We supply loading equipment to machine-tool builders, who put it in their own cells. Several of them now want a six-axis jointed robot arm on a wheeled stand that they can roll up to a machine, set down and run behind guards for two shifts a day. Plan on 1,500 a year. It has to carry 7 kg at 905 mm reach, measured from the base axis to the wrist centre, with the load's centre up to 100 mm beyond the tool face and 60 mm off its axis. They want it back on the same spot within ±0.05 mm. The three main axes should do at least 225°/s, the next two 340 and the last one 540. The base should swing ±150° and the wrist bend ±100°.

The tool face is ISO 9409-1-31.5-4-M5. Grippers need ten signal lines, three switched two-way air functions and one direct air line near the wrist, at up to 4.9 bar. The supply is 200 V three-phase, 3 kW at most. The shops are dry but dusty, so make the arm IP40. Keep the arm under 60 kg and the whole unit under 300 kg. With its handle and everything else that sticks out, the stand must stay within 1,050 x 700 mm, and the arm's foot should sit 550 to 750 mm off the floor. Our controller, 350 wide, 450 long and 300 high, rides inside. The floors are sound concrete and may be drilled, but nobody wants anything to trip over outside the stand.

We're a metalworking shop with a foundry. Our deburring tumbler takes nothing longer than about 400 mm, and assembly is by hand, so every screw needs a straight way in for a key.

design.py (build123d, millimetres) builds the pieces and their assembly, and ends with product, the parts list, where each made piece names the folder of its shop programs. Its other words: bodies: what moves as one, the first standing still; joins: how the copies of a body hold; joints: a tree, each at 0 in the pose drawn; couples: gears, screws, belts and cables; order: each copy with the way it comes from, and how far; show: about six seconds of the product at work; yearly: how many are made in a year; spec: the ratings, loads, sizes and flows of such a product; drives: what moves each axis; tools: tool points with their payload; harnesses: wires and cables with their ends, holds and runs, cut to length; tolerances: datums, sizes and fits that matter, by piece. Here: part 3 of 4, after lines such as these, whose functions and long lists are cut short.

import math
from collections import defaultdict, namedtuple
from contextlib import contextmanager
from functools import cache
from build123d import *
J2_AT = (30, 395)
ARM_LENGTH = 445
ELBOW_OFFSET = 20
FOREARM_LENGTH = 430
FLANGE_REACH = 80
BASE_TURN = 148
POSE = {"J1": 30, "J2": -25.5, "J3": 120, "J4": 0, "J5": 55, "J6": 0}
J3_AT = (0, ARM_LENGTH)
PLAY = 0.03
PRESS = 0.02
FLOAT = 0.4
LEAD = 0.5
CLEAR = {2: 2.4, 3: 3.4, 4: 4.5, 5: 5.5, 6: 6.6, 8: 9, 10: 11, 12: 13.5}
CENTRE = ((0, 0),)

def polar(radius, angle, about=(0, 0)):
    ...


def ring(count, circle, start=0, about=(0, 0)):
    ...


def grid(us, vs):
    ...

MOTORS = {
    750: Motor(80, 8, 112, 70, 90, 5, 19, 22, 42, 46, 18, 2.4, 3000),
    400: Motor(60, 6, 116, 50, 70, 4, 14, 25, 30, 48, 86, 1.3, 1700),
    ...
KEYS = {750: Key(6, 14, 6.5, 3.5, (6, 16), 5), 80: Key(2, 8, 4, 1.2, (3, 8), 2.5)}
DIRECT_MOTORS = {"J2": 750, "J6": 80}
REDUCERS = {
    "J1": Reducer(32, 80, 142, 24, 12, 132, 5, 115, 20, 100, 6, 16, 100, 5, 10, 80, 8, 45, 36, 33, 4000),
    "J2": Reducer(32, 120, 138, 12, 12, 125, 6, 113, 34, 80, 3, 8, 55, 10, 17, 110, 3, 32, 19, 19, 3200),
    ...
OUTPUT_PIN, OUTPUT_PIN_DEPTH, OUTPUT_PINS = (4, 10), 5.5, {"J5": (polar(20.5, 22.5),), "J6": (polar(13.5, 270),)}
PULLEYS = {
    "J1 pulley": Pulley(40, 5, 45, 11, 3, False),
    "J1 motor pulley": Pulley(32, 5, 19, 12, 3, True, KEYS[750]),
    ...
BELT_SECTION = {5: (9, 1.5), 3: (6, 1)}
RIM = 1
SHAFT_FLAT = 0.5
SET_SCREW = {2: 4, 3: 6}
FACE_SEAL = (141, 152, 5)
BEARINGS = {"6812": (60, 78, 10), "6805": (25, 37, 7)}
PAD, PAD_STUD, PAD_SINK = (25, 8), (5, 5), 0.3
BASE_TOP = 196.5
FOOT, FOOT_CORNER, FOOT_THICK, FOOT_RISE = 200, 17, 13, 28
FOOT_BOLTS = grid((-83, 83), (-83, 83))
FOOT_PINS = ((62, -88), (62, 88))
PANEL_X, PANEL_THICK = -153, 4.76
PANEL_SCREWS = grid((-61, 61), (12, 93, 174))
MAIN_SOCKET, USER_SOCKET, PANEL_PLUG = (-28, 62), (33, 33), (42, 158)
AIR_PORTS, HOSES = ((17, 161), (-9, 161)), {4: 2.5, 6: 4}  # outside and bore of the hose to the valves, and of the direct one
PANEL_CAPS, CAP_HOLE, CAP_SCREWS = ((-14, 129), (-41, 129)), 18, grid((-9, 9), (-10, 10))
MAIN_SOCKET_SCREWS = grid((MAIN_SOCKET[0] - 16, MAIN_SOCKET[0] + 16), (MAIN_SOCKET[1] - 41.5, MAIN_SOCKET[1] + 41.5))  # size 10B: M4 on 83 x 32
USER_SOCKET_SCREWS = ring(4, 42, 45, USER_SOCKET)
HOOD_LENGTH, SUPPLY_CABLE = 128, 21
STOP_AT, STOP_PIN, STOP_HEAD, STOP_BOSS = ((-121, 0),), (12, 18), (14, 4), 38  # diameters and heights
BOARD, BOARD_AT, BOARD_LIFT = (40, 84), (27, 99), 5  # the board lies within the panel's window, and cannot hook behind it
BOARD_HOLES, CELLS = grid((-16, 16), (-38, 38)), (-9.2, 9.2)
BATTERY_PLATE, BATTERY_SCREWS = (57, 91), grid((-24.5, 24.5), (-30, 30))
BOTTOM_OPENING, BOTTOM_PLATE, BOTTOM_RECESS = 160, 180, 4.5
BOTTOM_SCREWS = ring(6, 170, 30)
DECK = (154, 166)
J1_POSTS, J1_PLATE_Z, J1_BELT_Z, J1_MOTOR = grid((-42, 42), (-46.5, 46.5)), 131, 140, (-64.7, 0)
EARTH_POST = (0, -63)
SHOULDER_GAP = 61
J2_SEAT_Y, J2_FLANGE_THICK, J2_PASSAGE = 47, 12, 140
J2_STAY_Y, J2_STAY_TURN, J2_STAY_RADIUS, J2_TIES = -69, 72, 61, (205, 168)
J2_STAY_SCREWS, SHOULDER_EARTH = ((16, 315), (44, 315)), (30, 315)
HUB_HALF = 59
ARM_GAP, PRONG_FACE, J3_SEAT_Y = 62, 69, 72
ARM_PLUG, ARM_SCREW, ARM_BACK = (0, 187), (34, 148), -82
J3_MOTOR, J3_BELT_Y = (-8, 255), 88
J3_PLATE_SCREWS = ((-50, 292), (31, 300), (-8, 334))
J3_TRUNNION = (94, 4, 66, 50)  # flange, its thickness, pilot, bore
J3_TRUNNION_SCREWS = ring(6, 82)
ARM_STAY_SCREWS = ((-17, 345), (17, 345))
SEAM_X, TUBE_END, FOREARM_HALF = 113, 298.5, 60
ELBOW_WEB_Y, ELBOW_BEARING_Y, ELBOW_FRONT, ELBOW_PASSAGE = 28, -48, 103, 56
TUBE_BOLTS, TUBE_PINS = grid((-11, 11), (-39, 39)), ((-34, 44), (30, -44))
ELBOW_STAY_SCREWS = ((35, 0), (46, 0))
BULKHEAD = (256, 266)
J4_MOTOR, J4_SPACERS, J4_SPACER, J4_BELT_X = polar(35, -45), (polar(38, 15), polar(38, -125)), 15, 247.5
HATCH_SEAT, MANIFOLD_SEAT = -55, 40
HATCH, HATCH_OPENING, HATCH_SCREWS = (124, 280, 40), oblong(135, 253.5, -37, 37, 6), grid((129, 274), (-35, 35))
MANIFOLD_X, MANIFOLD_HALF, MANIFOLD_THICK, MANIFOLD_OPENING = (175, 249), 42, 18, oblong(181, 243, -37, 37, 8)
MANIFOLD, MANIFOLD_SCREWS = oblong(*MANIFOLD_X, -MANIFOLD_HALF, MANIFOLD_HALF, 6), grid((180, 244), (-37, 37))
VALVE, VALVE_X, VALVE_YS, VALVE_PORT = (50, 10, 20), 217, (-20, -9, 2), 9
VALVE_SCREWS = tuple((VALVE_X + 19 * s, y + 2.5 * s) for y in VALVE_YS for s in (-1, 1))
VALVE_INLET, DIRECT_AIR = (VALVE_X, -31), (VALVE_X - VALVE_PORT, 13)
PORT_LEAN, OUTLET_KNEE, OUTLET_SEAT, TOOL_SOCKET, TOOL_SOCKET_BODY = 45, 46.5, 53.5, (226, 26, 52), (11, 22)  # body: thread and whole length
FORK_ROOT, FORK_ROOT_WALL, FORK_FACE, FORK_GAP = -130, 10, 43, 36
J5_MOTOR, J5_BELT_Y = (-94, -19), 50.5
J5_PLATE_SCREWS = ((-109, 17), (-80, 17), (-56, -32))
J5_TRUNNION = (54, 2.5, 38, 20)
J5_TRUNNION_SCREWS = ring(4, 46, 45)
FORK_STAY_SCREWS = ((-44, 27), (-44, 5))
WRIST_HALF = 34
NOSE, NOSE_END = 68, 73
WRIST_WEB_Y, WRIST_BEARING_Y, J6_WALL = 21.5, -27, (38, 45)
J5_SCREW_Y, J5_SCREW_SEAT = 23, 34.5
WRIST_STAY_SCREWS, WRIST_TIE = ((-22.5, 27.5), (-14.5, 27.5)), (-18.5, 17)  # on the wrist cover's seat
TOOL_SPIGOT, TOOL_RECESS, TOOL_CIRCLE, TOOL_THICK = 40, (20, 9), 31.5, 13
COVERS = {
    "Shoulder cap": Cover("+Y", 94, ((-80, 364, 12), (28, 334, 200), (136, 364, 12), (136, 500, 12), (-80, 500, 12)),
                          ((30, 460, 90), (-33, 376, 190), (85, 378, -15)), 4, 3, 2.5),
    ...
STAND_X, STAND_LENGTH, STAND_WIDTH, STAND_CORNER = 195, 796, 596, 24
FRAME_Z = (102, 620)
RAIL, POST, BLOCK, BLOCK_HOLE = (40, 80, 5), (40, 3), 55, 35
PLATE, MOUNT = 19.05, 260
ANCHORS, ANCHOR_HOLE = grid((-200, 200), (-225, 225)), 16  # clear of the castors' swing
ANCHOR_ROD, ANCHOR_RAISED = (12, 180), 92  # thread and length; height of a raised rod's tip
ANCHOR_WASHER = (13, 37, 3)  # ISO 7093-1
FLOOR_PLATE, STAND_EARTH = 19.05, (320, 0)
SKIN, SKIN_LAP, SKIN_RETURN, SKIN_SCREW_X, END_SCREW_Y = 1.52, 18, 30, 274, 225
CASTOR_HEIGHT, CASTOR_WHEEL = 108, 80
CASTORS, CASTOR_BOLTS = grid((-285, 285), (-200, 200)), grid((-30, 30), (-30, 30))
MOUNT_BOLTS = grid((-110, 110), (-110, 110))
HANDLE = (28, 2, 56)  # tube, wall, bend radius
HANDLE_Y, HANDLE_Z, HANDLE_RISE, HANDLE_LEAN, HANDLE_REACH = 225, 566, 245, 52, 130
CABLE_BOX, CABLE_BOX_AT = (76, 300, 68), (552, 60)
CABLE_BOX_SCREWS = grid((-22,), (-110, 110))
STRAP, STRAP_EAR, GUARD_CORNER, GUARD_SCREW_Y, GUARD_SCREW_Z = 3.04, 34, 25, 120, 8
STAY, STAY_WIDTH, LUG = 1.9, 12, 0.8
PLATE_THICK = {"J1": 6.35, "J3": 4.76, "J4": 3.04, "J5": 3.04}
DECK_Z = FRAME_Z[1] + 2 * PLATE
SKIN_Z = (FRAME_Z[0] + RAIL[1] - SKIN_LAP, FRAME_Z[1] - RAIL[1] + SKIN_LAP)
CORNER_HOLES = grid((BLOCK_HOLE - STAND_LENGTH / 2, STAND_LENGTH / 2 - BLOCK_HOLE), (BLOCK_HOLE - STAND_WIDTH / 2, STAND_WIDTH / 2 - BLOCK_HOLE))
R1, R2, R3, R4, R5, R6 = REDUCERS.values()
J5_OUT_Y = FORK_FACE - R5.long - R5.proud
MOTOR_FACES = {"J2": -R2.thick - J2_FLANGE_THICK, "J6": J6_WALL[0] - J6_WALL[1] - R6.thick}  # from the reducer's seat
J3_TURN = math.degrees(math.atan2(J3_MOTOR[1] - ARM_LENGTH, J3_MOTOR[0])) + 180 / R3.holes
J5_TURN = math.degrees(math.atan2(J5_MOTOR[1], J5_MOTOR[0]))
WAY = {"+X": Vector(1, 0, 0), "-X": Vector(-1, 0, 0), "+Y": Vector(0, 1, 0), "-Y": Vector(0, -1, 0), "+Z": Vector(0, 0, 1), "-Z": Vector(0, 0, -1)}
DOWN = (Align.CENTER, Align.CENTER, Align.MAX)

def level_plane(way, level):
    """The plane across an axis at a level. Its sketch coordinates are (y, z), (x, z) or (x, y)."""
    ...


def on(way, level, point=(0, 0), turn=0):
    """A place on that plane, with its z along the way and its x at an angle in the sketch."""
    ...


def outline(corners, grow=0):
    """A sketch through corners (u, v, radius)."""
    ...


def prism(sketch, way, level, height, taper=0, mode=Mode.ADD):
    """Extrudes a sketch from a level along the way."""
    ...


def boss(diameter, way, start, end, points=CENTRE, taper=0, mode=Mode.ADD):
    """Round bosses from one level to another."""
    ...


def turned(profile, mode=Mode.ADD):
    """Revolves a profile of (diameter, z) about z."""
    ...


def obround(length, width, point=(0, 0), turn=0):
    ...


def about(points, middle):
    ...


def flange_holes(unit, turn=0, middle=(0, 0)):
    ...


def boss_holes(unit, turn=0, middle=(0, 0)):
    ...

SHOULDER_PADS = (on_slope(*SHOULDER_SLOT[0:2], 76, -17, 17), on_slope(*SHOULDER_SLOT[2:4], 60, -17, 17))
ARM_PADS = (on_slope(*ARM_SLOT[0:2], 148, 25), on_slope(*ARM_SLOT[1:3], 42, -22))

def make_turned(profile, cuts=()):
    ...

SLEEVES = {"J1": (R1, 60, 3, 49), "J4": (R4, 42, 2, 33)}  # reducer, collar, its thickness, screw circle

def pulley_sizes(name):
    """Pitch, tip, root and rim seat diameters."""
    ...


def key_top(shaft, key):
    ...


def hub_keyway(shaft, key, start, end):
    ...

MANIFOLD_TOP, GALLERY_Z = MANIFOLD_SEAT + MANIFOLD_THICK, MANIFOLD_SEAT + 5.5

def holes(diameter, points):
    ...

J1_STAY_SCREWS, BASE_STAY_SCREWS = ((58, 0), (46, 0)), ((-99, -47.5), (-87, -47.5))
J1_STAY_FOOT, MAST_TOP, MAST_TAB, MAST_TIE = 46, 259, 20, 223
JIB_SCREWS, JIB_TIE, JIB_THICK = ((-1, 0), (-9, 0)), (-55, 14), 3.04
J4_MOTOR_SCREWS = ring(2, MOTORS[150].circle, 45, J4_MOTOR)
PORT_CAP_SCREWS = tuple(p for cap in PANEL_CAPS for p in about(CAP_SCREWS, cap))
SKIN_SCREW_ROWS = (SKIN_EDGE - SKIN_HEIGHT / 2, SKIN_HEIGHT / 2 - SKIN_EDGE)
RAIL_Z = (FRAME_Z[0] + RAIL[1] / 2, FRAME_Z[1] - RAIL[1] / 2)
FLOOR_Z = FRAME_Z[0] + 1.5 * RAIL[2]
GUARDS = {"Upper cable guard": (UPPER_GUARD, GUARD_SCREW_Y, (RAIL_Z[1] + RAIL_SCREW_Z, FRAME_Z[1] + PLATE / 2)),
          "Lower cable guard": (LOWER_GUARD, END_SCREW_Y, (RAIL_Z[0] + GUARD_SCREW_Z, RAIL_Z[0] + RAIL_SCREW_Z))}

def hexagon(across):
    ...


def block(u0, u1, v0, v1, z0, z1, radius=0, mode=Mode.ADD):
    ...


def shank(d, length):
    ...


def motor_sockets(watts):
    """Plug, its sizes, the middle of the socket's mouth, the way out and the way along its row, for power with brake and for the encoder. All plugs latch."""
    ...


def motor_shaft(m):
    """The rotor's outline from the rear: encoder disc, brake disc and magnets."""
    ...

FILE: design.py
def make_motor(watts):
    m = MOTORS[watts]
    half, cap, encoder, sockets = m.square / 2, 18, min(m.square - 4, 60), 16.5 if m.square > 40 else 14.5
    with BuildPart() as part:
        with BuildSketch():
            RectangleRounded(m.square, m.square, 0.08 * m.square)
            holes(CLEAR[m.screw], ring(4, m.circle, 45))
        extrude(amount=-m.flange)
        with BuildSketch():
            RegularPolygon(half, 8, major_radius=False, rotation=22.5)
        extrude(amount=cap - m.length)
        chamfer(part.edges().group_by(Axis.Z)[0], half - encoder / 2 - 0.5)
        boss(encoder, "-Z", 0, -m.length)
        boss(m.pilot - PLAY, "+Z", 0, 2.5)
        if watts != 80:
            block(half, half + 8, -sockets, sockets, -m.socket - 5, -m.socket + 5)
        for _, (wide, high, deep), mouth, way, row in motor_sockets(watts):
            with Locations(Plane(mouth, WAY[row], WAY[way])):
                if watts == 80:
                    with Locations((0, -2.7)):
                        Box(wide + 2, high + 7, deep + 1.5, align=DOWN)
                Box(wide + 0.2, high + 0.2, deep, align=DOWN, mode=Mode.SUBTRACT)
        steps = motor_shaft(m)
        room = [(d + 0.8, z + (0.4 if k % 4 in (0, 3) and k else -0.4)) for k, (d, z) in enumerate(steps)]
        turned([(0, room[0][1]), *room[:-1], (m.shaft + 0.05, room[-1][1]), (m.shaft + 0.05, 3), (0, 3)], Mode.SUBTRACT)
    return part.part


def make_rotor(watts):
    m = MOTORS[watts]
    steps = motor_shaft(m)
    with BuildPart() as part:
        turned([(0, steps[0][1]), *steps[:-1], (m.shaft - PLAY, steps[-1][1]), (m.shaft - PLAY, m.reach - 0.3), (m.shaft - 0.6, m.reach), (0, m.reach)])
        if key := KEYS.get(watts):
            prism(obround(key.length + 0.1, key.size - PRESS, (0, key.start + key.length / 2), 90), "+X", m.shaft / 2 - key.sunk, key.size, mode=Mode.SUBTRACT)
            boss(key.screw[0], "-Z", m.reach, m.reach - key.screw[1], mode=Mode.SUBTRACT)
        else:
            block(m.shaft / 2 - SHAFT_FLAT, m.shaft, -m.shaft, m.shaft, 4, m.reach, mode=Mode.SUBTRACT)
    return part.part


def make_key(watts):
    key = KEYS[watts]
    with BuildPart() as part:
        prism(obround(key.length, key.size), "+Z", 0, key.size)
    return part.part


def is_hollow(unit):
    return unit.bore > 20


def reducer_taps(joint):
    """The tapped holes of a reducer's fixed and of its turning part, as (d, points, mouth, end)."""
    u = REDUCERS[joint]
    if is_hollow(u):
        top = u.long + u.thick + u.proud
        return [(u.tap, boss_holes(u), 0, u.deep)], [(3, ring(3, SLEEVES[joint][3]), top, top - 7)]
    return [], [(u.tap, boss_holes(u), u.long + u.proud, u.long + u.proud - u.deep)]


def make_reducer(joint, member):
    """A strain wave unit on its seat: circular spline with one ring of the crossed roller bearing, flexspline with the other, or wave generator."""
    u = REDUCERS[joint]
    gear, cam, gap = 2.54 * u.size, u.size / 3, 0.1
    if is_hollow(u):
        face, top = u.long + u.thick, u.long + u.thick + u.proud
        race, web = u.long + u.thick / 3, face - 4
        fixed = [(u.shaft + gap, -u.step), (u.back - PLAY, -u.step), (u.back - PLAY, 0), (u.body, 0), (u.body, race - 2), (u.body + 3, race), (u.body, race + 2),
                 (u.body, web - 0.5), (gear + 3, web - 0.5), (gear + 3, cam + 3), (gear + gap, cam + 3), (gear + gap, 1), (u.shaft + gap, 1)]
        output = [(u.body + gap, u.long), (u.flange, u.long), (u.flange, face), (u.boss - PLAY, face), (u.boss - PLAY, top), (u.bore - 1.3, top), (u.bore - 1.3, web),
                  (gear - 1.6, web), (gear - 1.6, 2), (gear, 2), (gear, web), (u.body + gap, web), (u.body + gap, race + 2), (u.body + 3 + gap, race), (u.body + gap, race - 2)]
        wave = [(u.bore, -u.reach), (u.shaft - PLAY, -u.reach), (u.shaft - PLAY, 2), (gear - 1.7, 2), (gear - 1.7, 2 + cam), (u.shaft, 2 + cam), (u.shaft, web - 0.5), (u.bore, web - 0.5)]
    else:
        top, floor = u.long + u.proud, 1 - u.thick
        web = top - u.deep - 1.5
        race = (web + u.long) / 2
        mouth = (u.shaft if joint in BELTS else gear) + gap
        back = [(mouth, -u.thick - u.step), (u.back - PLAY, -u.thick - u.step), (u.back - PLAY, -u.thick)] if u.step else [(mouth, -u.thick)]
        fixed = back + [(u.flange - PLAY, -u.thick), (u.flange - PLAY, 0), (u.body - PLAY, 0), (u.body - PLAY, u.long - 0.4), (u.body - 1, u.long), (u.boss + gap, u.long),
                        (u.boss + gap, race + 2), (u.boss + 4 + gap, race), (u.boss + gap, race - 2), (u.boss + gap, web + 0.3), (gear + 3, web + 0.3),
                        (gear + 3, floor + cam + 1), (gear + gap, floor + cam + 1)]
        output = [(0, web - 0.8), (gear - 1.6, web - 0.8), (gear - 1.6, floor + 0.5), (gear, floor + 0.5), (gear, web), (u.boss - PLAY, web), (u.boss - PLAY, race - 2),
                  (u.boss + 4, race), (u.boss - PLAY, race + 2), (u.boss - PLAY, top - 0.3), (u.boss - 0.6, top), (0, top)]
        low, high = floor + 0.5, floor + 0.5 + cam
        if joint in BELTS:
            hub, nest, tail = 2 * u.shaft + 2, floor + cam - 2, web + 4
            fixed += [(gear + gap, floor), (hub, floor), (hub, nest), (mouth, nest)]
            output[:1] = [(0, tail + 0.5), (u.shaft + gap, tail + 0.5), (u.shaft + gap, web - 0.8)]
            wave = [(0, -u.reach), (u.shaft - PLAY, -u.reach), (u.shaft - PLAY, nest + 0.5), (hub + 1, nest + 0.5), (hub + 1, low), (gear - 1.7, low), (gear - 1.7, high),
                    (u.shaft - PLAY, high), (u.shaft - PLAY, tail), (0, tail)]
        else:
            # The cup is open toward the motor, whose shaft carries the wave generator. The hub's bore is blind, and its floor seats on the shaft's end.
            key, seat = KEYS[DIRECT_MOTORS[joint]], MOTOR_FACES[joint] + MOTORS[DIRECT_MOTORS[joint]].reach
            hole = CLEAR[key.screw[0]]
            wave = [(u.bore + 2 * LEAD, -u.reach), (u.shaft, -u.reach), (u.shaft, low), (gear - 1.7, low), (gear - 1.7, high - LEAD), (gear - 1.7 - 2 * LEAD, high), (u.shaft, high),
                    (u.shaft, seat + key.floor), (hole, seat + key.floor), (hole, seat), (u.bore, seat), (u.bore, LEAD - u.reach)]
    with BuildPart() as part:
        turned({"fixed": fixed, "output": output, "wave": wave}[member])
        if member != "wave":
            for d, points, *span in reducer_taps(joint)[member == "output"]:
                boss(d, "+Z", *sorted(span), points, mode=Mode.SUBTRACT)
            if is_hollow(u) == (member == "output"):
                boss(CLEAR[u.screw], "+Z", -u.thick, u.long + u.thick, flange_holes(u), mode=Mode.SUBTRACT)
            elif joint in OUTPUT_PINS:
                boss(OUTPUT_PIN[0], "-Z", top, top - OUTPUT_PIN_DEPTH, OUTPUT_PINS[joint], mode=Mode.SUBTRACT)
        elif joint in DIRECT_MOTORS:
            hub_keyway(u.bore, key, -u.reach, seat)
        else:
            block(u.shaft / 2 - SHAFT_FLAT, u.shaft, -u.shaft, u.shaft, -u.reach, 11 - u.reach if u.reach > 12 else -4, mode=Mode.SUBTRACT)
    return part.part


BELTS = {"J1": ("J1 pulley", "J1 motor pulley", J1_MOTOR), "J3": ("J3 pulley", "J3 pulley", (J3_MOTOR[0], J3_MOTOR[1] - ARM_LENGTH)),
         "J4": ("J4 pulley", "Wrist pulley", J4_MOTOR), "J5": ("J5 pulley", "Wrist pulley", J5_MOTOR)}


def belt_name(joint):
    big, small, motor = BELTS[joint]
    a, b, span, pitch = pulley_sizes(big)[0], pulley_sizes(small)[0], math.hypot(*motor), PULLEYS[big].pitch
    teeth = round((2 * span + math.pi * (a + b) / 2 + (a - b) ** 2 / 4 / span) / pitch)
    return f"toothed belt HTD {pitch}M, {pitch} mm pitch, {teeth} teeth, {BELT_SECTION[pitch][0]} wide"


def make_belt(joint):
    big, small, motor = BELTS[joint]
    width, thick = BELT_SECTION[PULLEYS[big].pitch]
    a, b = (pulley_sizes(name)[1] / 2 + 0.02 for name in (big, small))
    toward, wrap = math.degrees(math.atan2(motor[1], motor[0])), math.degrees(math.acos((a - b) / math.hypot(*motor)))
    with BuildPart() as part:
        for grow, mode in ((thick, Mode.ADD), (0, Mode.SUBTRACT)):
            with BuildSketch():
                with BuildLine():
                    first = ThreePointArc(*[polar(a + grow, toward + turn) for turn in (wrap, 180, -wrap)])
                    second = ThreePointArc(*[polar(b + grow, toward + turn, motor) for turn in (-wrap, 0, wrap)])
                    Line(first @ 1, second @ 0)
                    Line(second @ 1, first @ 0)
                make_face()
            extrude(amount=width / 2, both=True, mode=mode)
    return part.part


def make_stop_pad():
    return make_turned(shank(*PAD_STUD) + [(PAD[0], 0), (PAD[0] - 1, PAD[1]), (0, PAD[1])])


PLUG_STEM = [(17, -5), (19.4, -5), (20.4, -4), (20.4, 0)]


def make_hole_plug():
    return make_turned(PLUG_STEM + [(25, 0), (24, 1.8), (0, 2.4), (0, 0), (17, 0)])


def make_arm_plug():
    with BuildPart() as part:
        block(-11, 11, -11, 11, 0, 5, 5)
        fillet(part.faces().sort_by(Axis.Z)[-1].edges(), 1.5)
        turned(PLUG_STEM + [(17, 0)])
    return part.part


def make_port_cap():
    with BuildPart() as part:
        block(-12, 12, -13, 13, 0, 3, 2)
        turned([(0, -3), (CAP_HOLE - 0.5, -3), (CAP_HOLE - 0.5, 3), (20, 3), (20, 9), (18, 10), (0, 10)])
        boss(CLEAR[3], "+Z", 0, 3, CAP_SCREWS, mode=Mode.SUBTRACT)
    return part.part


def make_air_port(hose):
    with BuildPart() as part:
        prism(hexagon(14), "+Z", 0, 6)
        turned([(0, -14), (8.6, -14), (8.6, -5), (10, -5), (10, 0), (12, 6), (12, 20), (10, 22), (0, 22)])
        boss(HOSES[hose], "+Z", -14, 22, mode=Mode.SUBTRACT)
    return part.part


ELBOW_FITTING = (22, 15)  # height of its outlet, reach


def make_air_elbow(hose):
    high, reach = ELBOW_FITTING
    with BuildPart() as part:
        turned(shank(5, 3.5) + [(8, 0), (8, high - 5), (0, high - 5)])
        block(-5, 5, -5, 5, high - 5, high + 5, 1)
        boss(9, "+X", 0, reach, ((0, high),))
        boss(2.5, "+Z", -4, high, mode=Mode.SUBTRACT)
        boss(HOSES[hose] + 1, "+X", -2, reach, ((0, high),), mode=Mode.SUBTRACT)
    return part.part


def make_valve():
    length, width, height = VALVE
    with BuildPart() as part:
        block(-length / 2, length / 2, -width / 2, width / 2, -height, 0, 1)
        boss(CLEAR[2], "-Z", 0, -height, about(VALVE_SCREWS[:2], (-VALVE_X, -VALVE_YS[0])), mode=Mode.SUBTRACT)
        boss(2.5, "-Z", 0, -6, grid((-VALVE_PORT, 0, VALVE_PORT), (0,)), mode=Mode.SUBTRACT)
        block(-length / 2, 4.5 - length / 2, -4, 4, 2 - height, 6.7 - height, mode=Mode.SUBTRACT)
    return part.part


def make_tool_socket():
    threaded, length = TOOL_SOCKET_BODY
    with BuildPart() as part:
        prism(hexagon(14), "+Z", 0, 2)
        turned([(0, -length), (10, -length), (10, -threaded), (12, -threaded), (12, 3.5), (0, 3.5)])
        boss(9, "-Z", 3.5, -5, mode=Mode.SUBTRACT)
    return part.part


def make_user_socket():
    with BuildPart() as part:
        block(-19, 19, -19, 19, 0, 3, 3)
        turned([(0, -8), (24, -8), (24, 0), (30, 3), (30, 20), (26, 20), (26, 8), (0, 8)])
        boss(CLEAR[3], "+Z", 0, 3, about(USER_SOCKET_SCREWS, (-USER_SOCKET[0], -USER_SOCKET[1])), mode=Mode.SUBTRACT)
        block(-6.1, 6.1, -2.6, 2.6, -8, -3.5, mode=Mode.SUBTRACT)
    return part.part


def make_socket_cap():
    return make_turned([(29.3, 10), (31, 9), (39, 9), (39, 23), (36, 25), (31, 25), (29, 23.5), (0, 23.5), (0, 20), (29.3, 20)])


SOCKET_HEIGHT, SOCKET_BACK, LATCH = 28, 7, 13
FRAME_EARTH = (0, 25)  # terminal of the frame's earth contact, which makes first and breaks last


def make_main_socket():
    with BuildPart() as part:
        block(-21.5, 21.5, -47, 47, 0, 3, 3)
        block(-21.5, 21.5, -37, 37, 3, SOCKET_HEIGHT, 4)
        block(-14, 14, -30, 30, -SOCKET_BACK, SOCKET_HEIGHT + 12, 3)
        block(-15, 15, -38, 38, SOCKET_HEIGHT - LATCH, SOCKET_HEIGHT - LATCH + 3)
        boss(CLEAR[4], "+Z", 0, 3, about(MAIN_SOCKET_SCREWS, (-MAIN_SOCKET[0], -MAIN_SOCKET[1])), mode=Mode.SUBTRACT)
        block(-9.6, -2.4, -18.6, 18.6, -SOCKET_BACK, 6 - SOCKET_BACK, mode=Mode.SUBTRACT)
        block(4.4, 9.6, -13.2, 13.2, -SOCKET_BACK, 4.5 - SOCKET_BACK, mode=Mode.SUBTRACT)
        boss(4, "+Z", -SOCKET_BACK, 9 - SOCKET_BACK, (FRAME_EARTH,), mode=Mode.SUBTRACT)
    return part.part


def make_plug_hood():
    end = HOOD_LENGTH - SOCKET_HEIGHT
    with BuildPart() as part:
        block(-21.5, 21.5, -38, 38, 0, 38, 4)
        prism(outline(((-45, 36, 0), (45, 36, 0), (45, 42, 0), (24, 66, 0), (24, 76, 0), (-24, 76, 0), (-24, 66, 0), (-45, 42, 0))), "+X", -22, 44)
        prism(hexagon(44), "+Z", 78, 14)
        turned([(0, 76), (38, 76), (38, end - 4), (30, end), (0, end)])
        block(-14, 14, -30, 30, 0, 48, 3, Mode.SUBTRACT)
    return part.part


def make_hood_lever():
    with BuildPart() as part:
        block(-20, 20, 38, 43, 0, 36, 2)
        prism(outline(((38, 0, 0), (38, -LATCH, 0), (37.5, -LATCH, 0), (37.5, -LATCH - 1, 0), (38.2, -18, 0), (40, -18, 0), (40, 0, 0))), "+X", -18, 36)
    return part.part


def make_lever_catch():
    with BuildPart() as part:
        prism(outline(((28, -16, 2), (40, -16, 2), (43, 6, 2), (36, 6, 2))), "-X", -22, 4)
        block(-22, -20, 39, 41, -6, 4)
    return part.part


def make_cable_box():
    length, width, height = CABLE_BOX
    with BuildPart() as part:
        block(-length / 2, length / 2, -width / 2, width / 2, 0, height, 4)
        boss(34, "+Y", -width / 2 - 4, width / 2 + 4, ((0, height / 2),))
        block(1.5 - length / 2, length / 2 - 1.5, 1.5 - width / 2, width / 2 - 1.5, 1.5, height - 1.5, 3, Mode.SUBTRACT)
        boss(SUPPLY_CABLE + 1, "+Y", -width / 2 - 4, width / 2 + 4, ((0, height / 2),), mode=Mode.SUBTRACT)
        boss(26, "-X", -length / 2, -length / 2 - 3, grid(range(-110, 111, 44), (height / 2,)), 20)
        block(-length / 2 - 1, length / 2 + 1, -width / 2 - 1, width / 2 + 1, height - 1.5, height, 5)  # the lid, with its screws
        boss(6, "+Z", height, height + 2, grid((8 - length / 2, length / 2 - 8), (10 - width / 2, width / 2 - 10)), 25)
        boss(13, "+Z", 0, 8, CABLE_BOX_SCREWS)
        boss(6, "+Z", 0, 8, CABLE_BOX_SCREWS, mode=Mode.SUBTRACT)
    return part.part


def make_castor():
    axle = (22, CASTOR_WHEEL / 2 - CASTOR_HEIGHT)
    with BuildPart() as part:
        block(-40, 40, -40, 40, -4, 0, 8)
        boss(60, "-Z", -4, -20)
        for y in (-21, 18):
            prism(outline(((-21, -16, 0), (10, axle[1] - 12, 8), (38, axle[1] - 12, 8), (21, -16, 0))), "+Y", y, 3)
        wheel = boss(CASTOR_WHEEL, "+Y", -16, 16, (axle,), mode=Mode.PRIVATE)
        add(wheel.solid().fillet(6, wheel.edges().filter_by(GeomType.CIRCLE)))
        boss(14, "+Y", -23, 23, (axle,))
        boss(CLEAR[8], "-Z", 0, -4, CASTOR_BOLTS, mode=Mode.SUBTRACT)
    return part.part


FOOT_STEM, FOOT_SOLE = (32, FRAME_Z[0] + 20), (62, 2)


def make_levelling_foot():
    with BuildPart() as part:
        turned([(0, FOOT_SOLE[1]), (64, FOOT_SOLE[1]), (64, 6), (52, 12), (22, 20), (12, 20), (12, FOOT_STEM[1] - 1), (10, FOOT_STEM[1]), (0, FOOT_STEM[1])])
        prism(hexagon(18), "+Z", 20, FOOT_STEM[0] - 20)
    return part.part


def make_anchor_rod():
    return make_turned(shank(*ANCHOR_ROD) + [(0, 0)])


def make_foot_sole():
    return make_turned([(0, 0), (FOOT_SOLE[0], 0), FOOT_SOLE, (0, FOOT_SOLE[1])])


# ================================================================ frames of the links, in the pose
STAND = Pos(STAND_X, 0, 0)
BASE = Pos(0, 0, DECK_Z) * Rot(0, 0, BASE_TURN)
SHOULDER = BASE * Rot(0, 0, POSE["J1"])
ARM = SHOULDER * Pos(J2_AT[0], 0, J2_AT[1]) * Rot(0, POSE["J2"], 0)
ELBOW = ARM * Pos(0, 0, ARM_LENGTH) * Rot(0, POSE["J3"] - 90, 0)
TUBE = ELBOW * Pos(0, 0, ELBOW_OFFSET)
FORK = TUBE * Pos(FOREARM_LENGTH, 0, 0) * Rot(POSE["J4"], 0, 0)
WRIST = FORK * Rot(0, POSE["J5"], 0)
FLANGE = WRIST * Rot(POSE["J6"], 0, 0) * on("+X", FLANGE_REACH)


def at(frame, *point):
    return [round(v, 3) for v in (frame * Pos(*point)).position]


def toward(frame, *way):
    return [round(v, 6) for v in (frame * Pos(*way)).position - frame.position]


# ================================================================ where each copy sits, in the order of assembly
places, bodies, joins, open_steps = defaultdict(list), defaultdict(list), [], [[]]
motor_places = {}


def copies(piece, body, *spots):
    names = [f"{piece}-{len(places[piece]) + k + 1}" for k in range(len(spots))]
    places[piece] += spots
    bodies[body] += names
    return names


def put(names, frame=None, *moves):
    """A step. The moves lead from the copies' place outward, in the frame."""
    step = {"put": names}
    if len(moves) == 1:
        step |= {"from": toward(frame, *Vector(moves[0]).normalized()), "travel": round(Vector(moves[0]).length, 1)}
    elif moves:
        step["path"] = [toward(frame, *move) for move in moves]
    open_steps[-1].append(step)
    return names


def fit(piece, body, spots, travel=None, into=None, how="press"):
    """Copies that come in along their own z: from above, or with a negative travel from below."""
    spots = spots if isinstance(spots, list) else [spots]
    names = put(copies(piece, body, *spots), spots[0], *([(0, 0, travel)] if travel else []))
    joins.extend([name, into, how] for name in names if into)
    return names[0]


def screws(kind, body, frame, way, level, points, travel=40):
    """A set of screws: cap heads 12.9, others 10.9, zinc flake coated. In or on aluminium they are tightened as class 8.8.

    Those in metal take thread lock; those in covers a dry nylon patch, which spares the ABS; earth screws go in dry, on bare metal.
    """
    return fit(kind, body, [frame * on(way, level, p) for p in points], travel)


@contextmanager
def bench(name, frame=None, *moves):
    """What is built aside, and then goes in as one."""
    open_steps.append([])
    yield
    steps = open_steps.pop()
    open_steps[-1].append({"group": name, "steps": steps})
    put(["@" + name], frame, *moves)


def fit_cover(name, body, frame):
    c = COVERS[name]
    seat = frame * Rot(0, c.tilt, 0)
    put(copies(name, body, frame), seat, tuple(WAY[c.way] * 50))
    screws(f"Button screw M{c.size}x10", body, seat, c.way, c.level + math.copysign(c.lift, c.level), c.screws)


def fit_motor(joint, watts, body, spot, travel=None):
    motor_places[joint] = watts, spot, f"Motor {watts} W-{len(places[f'Motor {watts} W']) + 1}"
    return put(copies(f"Motor {watts} W", body, spot) + copies(f"Rotor {watts} W", f"{joint} rotor", spot), spot, *([(0, 0, -travel)] if travel else []))


def fit_key(joint):
    watts, motor, case = motor_places[joint]
    key = KEYS[watts]
    fit(f"Key {key.size} mm", f"{joint} rotor", motor * on("+X", MOTORS[watts].shaft / 2 - key.sunk, (0, key.start + key.length / 2), 90), 10, case.replace("Motor", "Rotor"))


def fit_wave_generator(joint):
    """On the motor's keyed shaft. The reducer's grease is shut in by the shaft seal, and by flange sealant under the motor and the reducer."""
    watts, motor, _ = motor_places[joint]
    fit(f"{joint} wave generator", f"{joint} rotor", motor * Pos(0, 0, -MOTOR_FACES[joint]), 40)
    screws("Cap screw M{}x{}".format(*KEYS[watts].screw), f"{joint} rotor", motor, "+Z", MOTORS[watts].reach + KEYS[watts].floor, CENTRE)


def fit_reducer(joint, fixed, turning, spot, travel=None):
    names = copies(f"{joint} reducer", fixed, spot) + copies(f"{joint} flexspline", turning, spot)
    if joint in BELTS:
        names += copies(f"{joint} wave generator", f"{joint} input", spot)
    put(names, spot, *([(0, 0, travel)] if travel else []))


def fit_pulley(name, body, spot, side, rims=False):
    """A pulley, bonded on its shaft with retaining compound and set on its flat or key. Those on motors carry rims that guide the belt."""
    p, shaft = PULLEYS[name], bodies[body][0]
    if rims:
        with bench(f"{body} pulley", spot, (0, 0, 30 * side)):
            pulley = fit(name, body, spot)
            for turn in (0, 180):
                fit(name + " rim", body, spot * Rot(turn, 0, 0) * Pos(0, 0, p.width / 2 - RIM), 10, pulley)
    else:
        pulley = fit(name, body, spot, 30 * side)
    tip = key_top(p.bore, p.key) if p.key else p.bore / 2 - SHAFT_FLAT
    screws(f"Set screw M{p.screw}x{SET_SCREW[p.screw]}", body, spot, "+X", tip + SET_SCREW[p.screw], CENTRE, 30)
    joins.append([pulley, shaft, "glue"])


def fit_sleeve(joint, body, spot):
    unit, _, thick, circle = SLEEVES[joint]
    top = spot * Pos(0, 0, unit.long + unit.thick + unit.proud)
    fit(f"{joint} cable sleeve", body, top, 100)
    screws("Button screw M3x8", body, top, "+Z", thick, ring(3, circle))


def fit_bearing(name, outer, inner, spot, pressed, seat):
    put(copies(f"Bearing {name} outer ring", outer, spot) + copies(f"Bearing {name} inner ring", inner, spot), spot, (0, 0, 25))
    joins.append([f"Bearing {name} {pressed} ring-1", seat, "press"])


def fit_output_pin(joint, body, holder, frame, way, level):
    """It stands out of its holder's face, with its lands across the line to the axis."""
    u, v = OUTPUT_PINS[joint][0]
    across = math.degrees(math.atan2(v, u)) + 90
    fit("Output pin", body, frame * on(way, level, (u, v), across) * Pos(0, 0, -OUTPUT_PIN_DEPTH), 20, holder)


def fit_pins(body, holder, frame, way, level, points):
    """A round pin, and a diamond pin whose lands lie across the line between the two."""
    (u0, v0), (u1, v1) = points
    fit("Dowel", body, frame * on(way, level, points[0]), 20, holder)
    fit("Diamond pin", body, frame * on(way, level, points[1], math.degrees(math.atan2(v1 - v0, u1 - u0)) + 90), 20, holder)


def fit_belt(joint, body, spot):
    # An endless belt goes in hanging on its motor's pulley, and is slipped over the free end of the rimless one while the motor plate is slack
    open_steps[-1].append({"put": copies(f"{joint} belt", body, spot), "in_place": "wound"})


def flat_at(frame, way, level, point=(0, 0)):
    """The place of a flat piece that is drawn in its link's own coordinates."""
    return frame * Location(level_plane(way, level)) * Pos(*point)


def fit_anchor_rods():
    """Each rod hangs in the floor plate by its upper nut, and the lower nut locks it."""
    top, washer = FLOOR_Z + FLOOR_PLATE, ANCHOR_WASHER[2]
    for k, point in enumerate(ANCHORS, 1):
        with bench(f"anchor rod {k}", STAND, (0, 0, 50)):
            fit("Anchor rod", "base", STAND * on("+Z", ANCHOR_RAISED + ANCHOR_ROD[1], point))
            fit("Lock nut", "base", STAND * on("+Z", top + washer, point), -60)
            fit("Anchor washer", "base", STAND * on("+Z", top, point), -60)
    screws("Anchor washer", "base", STAND, "-Z", FLOOR_Z, ANCHORS)
    screws("Lock nut", "base", STAND, "-Z", FLOOR_Z - washer, ANCHORS)


def build_stand():
    ends, half_x, half_y = (STAND, STAND * Rot(0, 0, 180)), STAND_LENGTH / 2, STAND_WIDTH / 2
    corners = list(zip(((1, 1), (-1, 1), (-1, -1), (1, -1)), (0, 90, 180, 270)))
    floor = fit("Floor plate", "base", STAND * Pos(0, 0, FLOOR_Z))
    posts = []
    for z, long_rail in zip(RAIL_Z, ("Bottom rail", "Top rail")):
        low = long_rail == "Bottom rail"
        longs = copies(long_rail, "base", *[end * Pos(0, RAIL[0] / 2 - half_y, z) for end in ends])
        crosses = copies("Cross rail", "base", *[end * Pos(half_x - RAIL[0] / 2, 0, z) * Rot(0, 0, 90) * Rot(0, 180 * low, 0) for end in ends])
        blocks = copies("Corner block", "base", *[STAND * Pos(sx * (half_x - BLOCK / 2), sy * (half_y - BLOCK / 2), z) * Rot(0, 0, turn + 90 * low) * Rot(180 * low, 0, 0)
                                                  for (sx, sy), turn in corners])
        for names in (longs, crosses, blocks) if low else (blocks, longs, crosses):
            put(names, STAND, (0, 0, 100))
        if low:
            inset = BLOCK - POST[0] / 2 - 5
            posts = put(copies("Post", "base", *[STAND * Pos(sx * (half_x - inset), sy * (half_y - inset), sum(RAIL_Z) / 2) * Rot(0, 90, 0) for (sx, sy), _ in corners]), STAND, (0, 0, 50))
            joins.extend([floor, name, "weld"] for name in longs + crosses)  # MAG stitch welds
        for ((sx, sy), _), corner, post in zip(corners, blocks, posts):
            joins.extend([corner, name, "weld"] for name in (longs[sy > 0], crosses[sx < 0], post))  # MAG, ground flush outside
    put(copies("Handle", "base", STAND * Pos(half_x + HANDLE[0] / 2, 0, HANDLE_Z)), STAND, (40, 0, 0))
    joins.append(["Handle-1", "Cross rail-3", "weld"])
    fit("Tube plug", "base", [STAND * on("-Z", HANDLE_Z, (half_x + HANDLE[0] / 2, y)) for y in (-HANDLE_Y, HANDLE_Y)], 30, "Handle-1")
    fit("Castor", "base", [STAND * Pos(x, y, FLOOR_Z) * Rot(0, 0, 180 * (x < 0)) for x, y in CASTORS], -40)
    screws("Earth screw", "base", STAND, "+Z", FLOOR_Z + FLOOR_PLATE, (STAND_EARTH,))  # for the controller's earth lead
    screws("Cap screw M8x20", "base", STAND, "-Z", FLOOR_Z - 4, [p for c in CASTORS for p in about(CASTOR_BOLTS, c)], 120)
    for k, (x, y) in enumerate(CORNER_HOLES):
        with bench(f"foot {k + 1}", STAND, (0, 0, -40)):
            put(copies("Levelling foot", "base", STAND * Pos(x, y, 0)) + copies("Foot sole", "base", STAND * Pos(x, y, 0)))
            fit("Lock nut", "base", STAND * on("-Z", FRAME_Z[0], (x, y)), -40)
    fit_anchor_rods()
    with bench("table top", STAND, (0, 0, 320)):
        fit("Top plate", "base", STAND * Pos(0, 0, FRAME_Z[1]))
        fit("Cable box", "base", Pos(*CABLE_BOX_AT, FRAME_Z[1] + PLATE), 30)
        screws("Cap screw M6x25", "base", Pos(*CABLE_BOX_AT), "-Z", FRAME_Z[1], CABLE_BOX_SCREWS)
    screws("Cap screw M12x25", "base", STAND, "+Z", FRAME_Z[1] + PLATE - 12.5, CORNER_HOLES)
    fit("Mounting plate", "base", Pos(0, 0, FRAME_Z[1] + PLATE), 30)
    screws("Cap screw M12x25", "base", Location(), "+Z", DECK_Z - 12.5, MOUNT_BOLTS)
    fit_pins("base", "Mounting plate-1", BASE, "+Z", -7, FOOT_PINS)
    middle, rows = sum(SKIN_Z) / 2, [sum(SKIN_Z) / 2 + z for z in SKIN_SCREW_ROWS]
    for end, panel in zip(ends, ("Rear panel", "Front panel")):
        start = Plane((-half_x - SKIN - 0.3, STAND_CORNER + SKIN_RETURN - half_y, middle), (0, -1, 0), (1, 0, 0))
        put(copies("Side skin", "base", end * Location(start)), end, (0, -80, 0))
        screws("Button screw M5x8", "base", end, "-Y", -half_y - SKIN, grid((-SKIN_SCREW_X, SKIN_SCREW_X), rows))
        fit(panel, "base", end * on("+X", half_x, (0, middle)), 40)
        screws("Button screw M5x8", "base", end, "+X", half_x + SKIN, grid((-END_SCREW_Y, END_SCREW_Y), rows[panel == "Rear panel":]))
    for name, level in zip(GUARDS, (half_x, half_x + SKIN)):
        (width, _, _, low), screw_y, screw_rows = GUARDS[name]
        fit(name, "base", STAND * on("+X", level, (-width / 2 - STRAP_EAR, low)), 40)
        screws("Button screw M5x10", "base", STAND, "+X", level + STRAP, grid((-screw_y, screw_y), screw_rows))

def build_j1():
    seat, under = BASE * Pos(0, 0, DECK[1]), J1_PLATE_Z - PLATE_THICK["J1"]
    fit("Base", "base", BASE)
    fit("J1 seal", "base", BASE * on("-Z", BASE_TOP), -20, "Base-1")
    with bench("shoulder", BASE, (0, 0, 90)):
        turning = SHOULDER * Pos(0, 0, DECK[1])
        put(copies("J1 reducer", "base", seat) + copies("J1 flexspline", "shoulder", turning) + copies("J1 wave generator", "J1 input", seat))
        fit_pulley("J1 pulley", "J1 input", BASE * Pos(0, 0, J1_BELT_Z), -1)
        fit_sleeve("J1", "shoulder", turning)
        fit("Shoulder", "shoulder", SHOULDER, 40)
        screws("Cap screw M5x35", "shoulder", SHOULDER, "-Z", DECK[1] + R1.long, flange_holes(R1), 70)
        fit("J2 seal", "shoulder", SHOULDER * on("+Y", SHOULDER_GAP + 0.5, J2_AT), -200, "Shoulder-1")
    screws("Cap screw M5x20", "base", BASE, "-Z", DECK[0], boss_holes(R1), 180)
    with bench("J1 drive", BASE, (-215, 0, 0)):
        fit("J1 motor plate", "base", BASE * Pos(0, 0, under))
        motor = BASE * on("+Z", under, J1_MOTOR, 180)
        fit_motor("J1", 750, "base", motor, 40)
        screws("Cap screw M5x14", "base", motor, "-Z", -MOTORS[750].flange, ring(4, MOTORS[750].circle, 45), 120)
        fit_key("J1")
        fit_pulley("J1 motor pulley", "J1 rotor", motor * Pos(0, 0, J1_BELT_Z - under), 1, True)
        fit("Base cable stay", "base", BASE * on("-Z", under, BASE_STAY_SCREWS[0]), 120)
        screws("Button screw M4x8", "base", BASE, "-Z", under - STAY, BASE_STAY_SCREWS, 120)
    fit_belt("J1", "base", flat_at(BASE, "+Z", J1_BELT_Z))
    screws("Cap screw M6x16", "base", BASE, "-Z", under, J1_POSTS, 150)
    fit("J1 cable mast", "base", BASE * on("-Z", under, J1_STAY_SCREWS[0], 180), 280)
    fit("J1 cable stay", "base", BASE * on("-Z", under - STAY, J1_STAY_SCREWS[0], 180), 150)
    screws("Button screw M4x10", "base", BASE, "-Z", under - 2 * STAY, J1_STAY_SCREWS, 150)
    put(copies("J1 cable jib", "base", BASE * Pos(0, 0, MAST_TOP)), SHOULDER, (0, 0, 1), (0, -170, 0))
    screws("Button screw M3x6", "base", BASE, "-Z", MAST_TOP - STAY, JIB_SCREWS, 280)
    screws("Earth screw", "base", BASE, "-Z", J1_PLATE_Z - LUG, (EARTH_POST,), 150)
    fit("Stop pin", "base", BASE * on("+Z", BASE_TOP, STOP_AT[0]), 28, "Base-1")


def build_j2():
    seat, face = ARM * on("+Y", J2_SEAT_Y), J2_SEAT_Y - R2.thick - J2_FLANGE_THICK
    with bench("lower arm", ARM, (0, 0, 200)):
        fit("Lower arm", "lower arm", ARM)
        fit("J2 face seal", "lower arm", ARM * on("-Y", FACE_SEAL[2] - HUB_HALF - 1), 20, "Lower arm-1")
        fit("Arm plug", "lower arm", ARM * on("-X", ARM_BACK, ARM_PLUG), 20, "Lower arm-1")
        screws("Button screw M5x6", "lower arm", ARM, "-X", ARM_BACK + 1, (ARM_SCREW,))
        fit_pads(ARM_PADS, "lower arm", ARM)
    fit_reducer("J2", "lower arm", "shoulder", seat, -200)
    with bench("J2 drive", ARM, (0, -170, 0)):
        fit("J2 motor flange", "lower arm", ARM * on("-Y", J2_SEAT_Y - R2.thick))
        motor = ARM * on("+Y", face, turn=90)
        fit_motor("J2", 750, "lower arm", motor, 40)
        screws("Cap screw M5x16", "lower arm", motor, "-Z", -MOTORS[750].flange, ring(4, MOTORS[750].circle, 45), 125)
        fit_key("J2")
        fit_wave_generator("J2")
    screws("Cap screw M6x35", "lower arm", ARM, "-Y", face, flange_holes(R2), 180)
    screws("Cap screw M10x25", "shoulder", SHOULDER, "+Y", COVERS["Shoulder cap"].level, boss_holes(R2, 0, J2_AT))
    places["J2 flexspline"] = [SHOULDER * on("+Y", J2_SEAT_Y, J2_AT)]
    fit("J2 cable stay", "shoulder", SHOULDER * on("-Y", J2_STAY_Y, J2_AT, J2_STAY_TURN - 90), 80)
    screws("Button screw M4x8", "shoulder", SHOULDER, "-Y", J2_STAY_Y - STAY, J2_STAY_SCREWS, 60)
    screws("Earth screw", "shoulder", SHOULDER, "-Y", J2_STAY_Y - STAY - LUG, (SHOULDER_EARTH,), 60)


def fit_pads(pads, body, frame):
    for tilt, level, points in pads:
        screws("Stop pad", body, frame * Rot(0, tilt, 0), "+Z", level - PAD_SINK, points, 20)


def build_j3():
    seat = ARM * on("-Y", J3_SEAT_Y, J3_AT, J3_TURN)
    plate = copies("J3 motor plate", "lower arm", flat_at(ARM, "+Y", PRONG_FACE + PLATE_THICK["J3"]))
    put(plate, ARM, (0, 0.4, 0), (0, 0, 42), (0, 50, 0))
    screws("Cap screw M5x12", "lower arm", ARM, "+Y", PRONG_FACE + PLATE_THICK["J3"], J3_PLATE_SCREWS, 50)
    motor = ARM * on("+Y", PRONG_FACE, J3_MOTOR, 225)
    with bench("J3 drive", ARM, (0, -200, 0)):
        fit_motor("J3", 400, "lower arm", motor)
        fit_pulley("J3 pulley", "J3 rotor", motor * Pos(0, 0, J3_BELT_Y - PRONG_FACE), 1, True)
    screws("Cap screw M4x10", "lower arm", motor, "-Z", -MOTORS[400].flange, ring(4, MOTORS[400].circle, 45), 185)
    with bench("elbow", ARM, (0, 0, 200)):
        fit("Elbow", "elbow", ELBOW)
        fit("J3 seal", "elbow", ELBOW * on("-Y", FOREARM_HALF - 1), -20, "Elbow-1")
        fit_bearing("6812", "elbow", "lower arm", ELBOW * on("-Y", ELBOW_BEARING_Y), "outer", "Elbow-1")
        fit_pins("elbow", "Elbow-1", TUBE, "+X", SEAM_X - 6.5, TUBE_PINS)
    with bench("J3 gear", ARM, (0, 80, 0)):
        turning = ELBOW * on("-Y", J3_SEAT_Y)
        put(copies("J3 reducer", "lower arm", seat) + copies("J3 flexspline", "elbow", turning) + copies("J3 wave generator", "J3 input", seat))
        fit_pulley("J3 pulley", "J3 input", seat * Pos(0, 0, J3_SEAT_Y - J3_BELT_Y), -1)
    screws("Cap screw M5x16", "lower arm", seat, "-Z", -R3.thick, flange_holes(R3), 50)
    screws("Cap screw M8x20", "elbow", ELBOW, "-Y", ELBOW_WEB_Y, boss_holes(R3), 150)
    fit("Elbow cable stay", "elbow", TUBE * on("+X", SEAM_X, ELBOW_STAY_SCREWS[1], 180), 150)
    screws("Button screw M4x8", "elbow", TUBE, "+X", SEAM_X + STAY, ELBOW_STAY_SCREWS)
    fit("J3 trunnion", "lower arm", ARM * on("+Y", -PRONG_FACE, J3_AT), -60)
    screws("Cap screw M4x10", "lower arm", ARM, "-Y", -PRONG_FACE - J3_TRUNNION[1], about(J3_TRUNNION_SCREWS, J3_AT))
    fit_belt("J3", "lower arm", flat_at(ARM, "+Y", J3_BELT_Y, J3_AT))
    fit("Arm cable stay", "lower arm", ARM * on("-Y", -PRONG_FACE, (0, ARM_STAY_SCREWS[0][1]), -90))
    open_steps[-1][-1]["path"] = [toward(ARM, 0, -12, 0), toward(ARM, 0, 0, 36), toward(ARM, 0, -60, 0)]
    screws("Button screw M4x8", "lower arm", ARM, "-Y", -PRONG_FACE - STAY, ARM_STAY_SCREWS, 50)


def build_wrist():
    """The fork with J5 and J6, built on the J4 reducer."""
    with bench("wrist", FORK, (130, 0, 0)):
        fit("Wrist housing", "wrist", WRIST)
        fit_output_pin("J5", "wrist", "Wrist housing-1", WRIST, "+Y", J5_OUT_Y)
        fit("J5 seal", "wrist", WRIST * on("-Y", WRIST_HALF), -20, "Wrist housing-1")
    seat = FORK * on("-Y", FORK_FACE, turn=J5_TURN + 22.5)
    with bench("J5 gear", FORK, (0, 40, 0)):
        put(copies("J5 reducer", "fork", seat) + copies("J5 flexspline", "wrist", WRIST * on("-Y", FORK_FACE)) + copies("J5 wave generator", "J5 input", seat))
        fit_pulley("J5 pulley", "J5 input", seat * Pos(0, 0, FORK_FACE - J5_BELT_Y), -1)
    screws("Cap screw M3x10", "fork", seat, "-Z", -R5.thick, flange_holes(R5))
    screws("Button screw M4x10", "wrist", WRIST, "-Y", J5_SCREW_Y, boss_holes(R5), 90)
    with bench("J5 pivot", FORK, (0, -40, 0)):
        pivot = fit("J5 trunnion", "fork", FORK * on("+Y", -FORK_FACE))
        fit_bearing("6805", "wrist", "fork", WRIST * on("+Y", WRIST_BEARING_Y - BEARINGS["6805"][2] - FLOAT), "inner", pivot)
    screws("Button screw M3x8", "fork", FORK, "-Y", -FORK_FACE - J5_TRUNNION[1], J5_TRUNNION_SCREWS)
    with bench("J5 drive", FORK, (0, 100, 0)):
        fit("J5 motor plate", "fork", flat_at(FORK, "+Y", FORK_FACE + PLATE_THICK["J5"]))
        motor = FORK * on("+Y", FORK_FACE, J5_MOTOR, 90)
        fit_motor("J5", 100, "fork", motor, 30)
        screws("Cap screw M3x8", "fork", motor, "-Z", -MOTORS[100].flange, ring(4, MOTORS[100].circle, 45), 95)
        fit_pulley("Wrist pulley", "J5 rotor", motor * Pos(0, 0, J5_BELT_Y - FORK_FACE), 1, True)
    fit_belt("J5", "fork", flat_at(FORK, "+Y", J5_BELT_Y))
    screws("Cap screw M3x10", "fork", FORK, "+Y", FORK_FACE + PLATE_THICK["J5"], J5_PLATE_SCREWS)
    fit("Fork cable stay", "fork", FORK_STAY, 40)
    screws("Button screw M3x8", "fork", FORK, "-Y", -FORK_FACE - STAY, FORK_STAY_SCREWS)
    motor, seat = WRIST * on("+X", J6_WALL[0], turn=90), WRIST * on("+X", J6_WALL[1] + R6.thick)
    with bench("J6 drive", motor, (0, 0, -40), (0, 2, 0), (6.8, 0, 0), (0, 0, -100)):
        fit_motor("J6", 80, "wrist", motor)
        fit_key("J6")
    put(copies("Cap screw M3x10", "wrist", *[motor * on("-Z", -MOTORS[80].flange, p) for p in ring(4, MOTORS[80].circle, 45)]), motor, (0, 0, -90), (8, 0, 0), (0, 0, -60))
    fit("Wrist cable stay", "wrist", WRIST_STAY, -40)
    screws("Button screw M3x8", "wrist", WRIST_STAY, "-Z", 0, WRIST_STAY_SCREWS)
    fit_wave_generator("J6")
    with bench("J6 gear", seat, (0, 0, 50)):
        fit_reducer("J6", "wrist", "flange", seat)
        fit_output_pin("J6", "flange", "J6 flexspline-1", seat, "+Z", R6.long + R6.proud)
    screws("Cap screw M3x25", "wrist", seat, "+Z", 0, flange_holes(R6))
    fit("J6 seal", "wrist", WRIST * on("-X", NOSE_END), -20, "Wrist housing-1")
    fit("Tool flange", "flange", FLANGE, 30)
    screws("Cap screw M3x10", "flange", FLANGE, "+Z", -TOOL_RECESS[1], boss_holes(R6))


WRIST_STAY = flat_at(WRIST * Rot(0, COVERS["Wrist cover"].tilt, 0), "+X", COVERS["Wrist cover"].level - STAY)
FORK_STAY = FORK * on("-Y", -FORK_FACE, (FORK_STAY_SCREWS[0][0], sum(z for _, z in FORK_STAY_SCREWS) / 2), 180)


def build_forearm():
    seat, face = TUBE * on("+X", BULKHEAD[1]), BULKHEAD[0] - J4_SPACER - PLATE_THICK["J4"]
    fit("Forearm tube", "elbow", TUBE)
    fit("J4 seal", "elbow", TUBE * on("-X", TUBE_END), -20, "Forearm tube-1")
    with bench("fork", TUBE, (80, 0, 0)):
        fit_reducer("J4", "elbow", "fork", seat)
        fit_pulley("J4 pulley", "J4 input", TUBE * on("+X", J4_BELT_X), -1)
        fit_sleeve("J4", "fork", seat)
        put(copies("Fork", "fork", FORK), FORK, (30, 0, 0))
        screws("Cap screw M3x25", "fork", seat, "-Z", R4.long, flange_holes(R4), 60)
        build_wrist()
    screws("Cap screw M3x16", "elbow", TUBE, "-X", BULKHEAD[0], boss_holes(R4), 170)
    screws("Spacer", "elbow", TUBE, "-X", BULKHEAD[0], J4_SPACERS, 170)
    with bench("J4 drive", TUBE, (0, -8.5, -4.3), (0, 0, -90)):
        fit("J4 motor plate", "elbow", flat_at(TUBE, "+X", face))
        motor = TUBE * on("+X", face, J4_MOTOR, 180)
        fit_motor("J4", 150, "elbow", motor, 30)
        screws("Cap screw M3x8", "elbow", TUBE, "-X", face - MOTORS[150].flange, J4_MOTOR_SCREWS, 110)
        fit_pulley("Wrist pulley", "J4 rotor", motor * Pos(0, 0, J4_BELT_X - face), 1, True)
    fit_belt("J4", "elbow", flat_at(TUBE, "+X", J4_BELT_X))
    screws("Cap screw M4x10", "elbow", TUBE, "-X", face, J4_SPACERS, 150)


TOOL_SOCKET_SEAT = TUBE * Pos(*TOOL_SOCKET) * Rot(0, PORT_LEAN, 0)


def build_manifold():
    """It is wired and piped while it is still held above the tube."""
    with bench("manifold", TUBE, (0, 0, 50)):
        fit("Valve manifold", "elbow", TUBE)
        screws("Gallery plug", "elbow", TUBE, "-Y", -MANIFOLD_HALF, ((VALVE_X, GALLERY_Z),))
        fit("Valve", "elbow", [TUBE * Pos(VALVE_X, y, MANIFOLD_SEAT) for y in VALVE_YS], -30)
        screws("Cap screw M2x25", "elbow", TUBE, "-Z", MANIFOLD_SEAT - VALVE[2], VALVE_SCREWS)
        for hose, port in zip(HOSES, (VALVE_INLET, DIRECT_AIR)):
            fit(f"Air elbow {hose} mm", "elbow", TUBE * on("-Z", MANIFOLD_SEAT, port, 180), 30)
        fit("Tool socket", "elbow", TOOL_SOCKET_SEAT, 40)
    screws("Cap screw M3x25", "elbow", TUBE, "+Z", MANIFOLD_TOP, MANIFOLD_SCREWS)


PANEL_FACE = PANEL_X - PANEL_THICK
SOCKET = BASE * on("-X", PANEL_FACE, MAIN_SOCKET)


def build_panel():
    panel = fit("Connector panel", "base", flat_at(BASE, "+X", PANEL_FACE))
    fit("Main socket", "base", SOCKET, 30)  # the panel is bare under its flange, and earthed by it
    screws("Earth screw", "base", SOCKET, "-Z", -SOCKET_BACK - LUG, (FRAME_EARTH,))
    screws("User socket", "base", BASE, "-X", PANEL_FACE, (USER_SOCKET,))
    screws("Cap screw M4x8", "base", BASE, "-X", PANEL_FACE - 3, MAIN_SOCKET_SCREWS, 50)
    screws("Cap screw M3x8", "base", BASE, "-X", PANEL_FACE - 3, USER_SOCKET_SCREWS, 50)
    fit("Socket cap", "base", BASE * on("-X", PANEL_FACE, USER_SOCKET), 30, "User socket-1")
    for hose, port in zip(HOSES, AIR_PORTS):
        screws(f"Air port {hose} mm", "base", BASE, "-X", PANEL_FACE, (port,))
    fit("Port cap", "base", [BASE * on("-X", PANEL_FACE, p) for p in PANEL_CAPS], 20)
    screws("Button screw M3x8", "base", BASE, "-X", PANEL_FACE - 3, PORT_CAP_SCREWS)
    fit("Hole plug", "base", BASE * on("-X", PANEL_FACE, PANEL_PLUG), 20, panel)


def build_battery():
    face = PANEL_FACE - STAY
    with bench("battery", BASE, (-60, 0, 0)):
        plate = fit("Battery plate", "base", flat_at(BASE, "+X", face, BOARD_AT))
        fit("Standoff", "base", [BASE * on("+X", face, p) for p in about(BOARD_HOLES, BOARD_AT)], -20, plate)
        fit("Battery board", "base", flat_at(BASE, "+X", face + BOARD_LIFT, BOARD_AT), 20)
        screws("Button screw M3x6", "base", BASE, "+X", face + BOARD_LIFT + 1.6, about(BOARD_HOLES, BOARD_AT))
    screws("Button screw M3x6", "base", BASE, "-X", face, about(BATTERY_SCREWS, BOARD_AT))


def build_robot():
    build_j1()
    fit_pads(SHOULDER_PADS, "shoulder", SHOULDER)
    build_j2()
    build_j3()
    with bench("forearm", TUBE, (60, 0, 0)):
        build_forearm()
    for y, z in TUBE_BOLTS:
        put(copies("Cap screw M6x20", "elbow", TUBE * on("-X", ELBOW_FRONT, (y, z))), TUBE, (-60, 0, 0), (0, 0, -z / 3), (-160, 0, 0))
    build_manifold()
    with bench("panel", BASE, (-60, 0, 0)):
        build_panel()
    screws("Button screw M4x10", "base", BASE, "-X", PANEL_FACE, PANEL_SCREWS)
    build_battery()
    fit("Bottom plate", "base", BASE * on("-Z", BOTTOM_RECESS), 20)
    screws("Button screw M4x8", "base", BASE, "-Z", BOTTOM_RECESS - STAY, BOTTOM_SCREWS)
    fit("Hatch", "elbow", TUBE * on("-Z", HATCH_SEAT), 20)
    screws("Button screw M3x8", "elbow", TUBE, "-Z", HATCH_SEAT - SKIN, HATCH_SCREWS, 20)
    for name, body, frame in (("Shoulder cap", "shoulder", SHOULDER), ("Shoulder cover", "shoulder", SHOULDER), ("Arm cover left", "lower arm", ARM),
                              ("Arm cover right", "lower arm", ARM), ("Elbow cover", "elbow", ELBOW), ("Wrist cover", "wrist", WRIST),
                              ("Fork cover", "fork", FORK), ("Fork cover", "fork", FORK * Rot(180, 0, 0))):
        fit_cover(name, body, frame)


build_stand()
with bench("robot", BASE, (0, 0, 60)):
    build_robot()
for x, y in FOOT_BOLTS:
    for kind, z in (("Washer", FOOT_THICK), ("Cap screw M10x30", FOOT_THICK + 2)):
        put(copies(kind, "base", BASE * Pos(x, y, z)), BASE, (0, 0, 40), (0, y, 0))
HOOD = SOCKET * Pos(0, 0, SOCKET_HEIGHT)
put(copies("Plug hood", "base", HOOD) + copies("Hood lever", "base", HOOD, HOOD * Rot(0, 0, 180)) + copies("Lever catch", "base", HOOD * Rot(0, 0, 180)), HOOD, (0, 0, 40))
joins.extend([f"Hood lever-{k}", "Main socket-1", "snap"] for k in (1, 2))  # the levers swing over pegs and lock past centre


# ================================================================ wiring
# The controller stands in the cabinet and is left out, with the mains breaker and the fuse of each rail.
# Its stop circuit cuts the amplifiers and lets all six brakes fall in. The arm works behind guards.
# All rails come from it by the supply cable, through the main socket:
#   200 V three-phase from six servo amplifiers, by U, V, W and PE: J1 and J2 4.4 A, J3 2.5 A, J4 1.3 A, J5 1 A, J6 0.8 A; up to 2.3 times that for under a second
#   24 V, 2 A, from six brake outputs, by a pair to each motor, 0.3 A each
#   24 V, 0.1 A, from six valve outputs, by a common and two coil wires to each valve
#   5 V, 0.5 A, and the RS-485 pair of the encoder input, through the battery board and from motor to motor; the board adds 3.6 V from its cells
# The bus enters and leaves each encoder by contacts of its own, its screen too, so that no crimp holds two of its wires.
# Earth: the socket's leading frame contact goes to the base casting; the shoulder and the J1 to J3 motors have their own contacts,
# and the J4 to J6 motors share two through splices. Each is under 0.1 ohm away.
# The amplifiers switch their rectified supply onto the phases, so the main socket's power contacts and all six motors' power plugs are rated 600 V.
# All wires are insulated for 600 V, and the user lines have a jacket and a screen besides. The trunk crosses J1 and J2 as greased coils in a braid,
# which wind and unwind like clock springs, and J3 in a loop. The wrist's fine wires lie loose and greased along J4, so that each twists by itself.
# Ten user lines and two air hoses run from the connector panel to the manifold on the forearm. The valves exhaust into the forearm, which is not sealed.
TRUNK = 8  # from a stay to the middle of the bundle that is tied to it
PHASES = {"J1": (20, 4.4), "J2": (20, 4.4), "J3": (22, 2.5), "J4": (26, 1.3), "J5": (26, 1), "J6": (26, 0.8)}
ENCODER_AMPS = 0.4 / 6
ends, wires, cables = {}, [], []


def end(name, copy, by, frame, mouth, out, row=(0, 1, 0), **more):
    ends[name] = {"on": copy, "by": by, "at": at(frame, *mouth), "out": toward(frame, *out), "row": toward(frame, *row)} | more


def hold(frame, point, along, **how):
    return how | {"at": at(frame, *point), "along": toward(frame, *along)}


def led(frame, *points):
    return [at(frame, *p) for p in points]


def coiled(frame, start, stop):
    """Points on a coil about the frame's z, from one (radius, angle, height) to another."""
    steps = round(abs(stop[1] - start[1]) / 45)
    rows = ([a + (b - a) * k / steps for a, b in zip(start, stop)] for k in range(steps + 1))
    return [at(frame, *polar(radius, angle), z) for radius, angle, z in rows]


def wire(net, start, stop, gauge, colour, amps):
    wires.append([net, start, stop, f"AWG{gauge} flex PTFE 600 V {colour}", amps])


def braided(*via):
    return {"via": list(via), "cover": "braid"}


def encoder_bus(start, offset, stop, gauge, encoders, backup=True):
    """One link of the bus, for the encoders that lie beyond it. The 5 V loses 0.14 V on its way to the last."""
    for pin, net, colour in ((1, "+5V", "red"), (2, "GND", "black")):
        wire(net, f"{start}.{offset + pin}", f"{stop}.{pin}", gauge, colour, round(encoders * ENCODER_AMPS, 2))
    if backup:
        wire("VBAT", f"{start}.{offset + 6}", f"{stop}.6", 28, "orange", 0.001)
    cores = [[net, str(offset + pin), str(pin), colour, amps] for pin, net, colour, amps in ((3, "SD_A", "blue", 0.03), (4, "SD_B", "white", 0.03), (5, "SCREEN", "screen", 0))]
    cables.append({"kind": "2x0.08 screened twisted pair, PTFE robot cable", "d": 1.7, "from": start, "to": stop, "cores": cores})


end("power", "Main socket-1", "Micro-Fit 2x12", SOCKET, (-6, 0, -SOCKET_BACK), (0, 0, -1))
end("signal", "Main socket-1", "DF11 2x12", SOCKET, (7, 0, -SOCKET_BACK), (0, 0, -1))
end("frame earth", "Earth screw-4", "ring M4", SOCKET, (*FRAME_EARTH, -SOCKET_BACK), (-1, 0, 0), (0, 0, -1))
end("earth", "Earth screw-2", "ring M4", BASE, (*EARTH_POST, J1_PLATE_Z), (-0.94, -0.34, 0), (0, 0, -1))
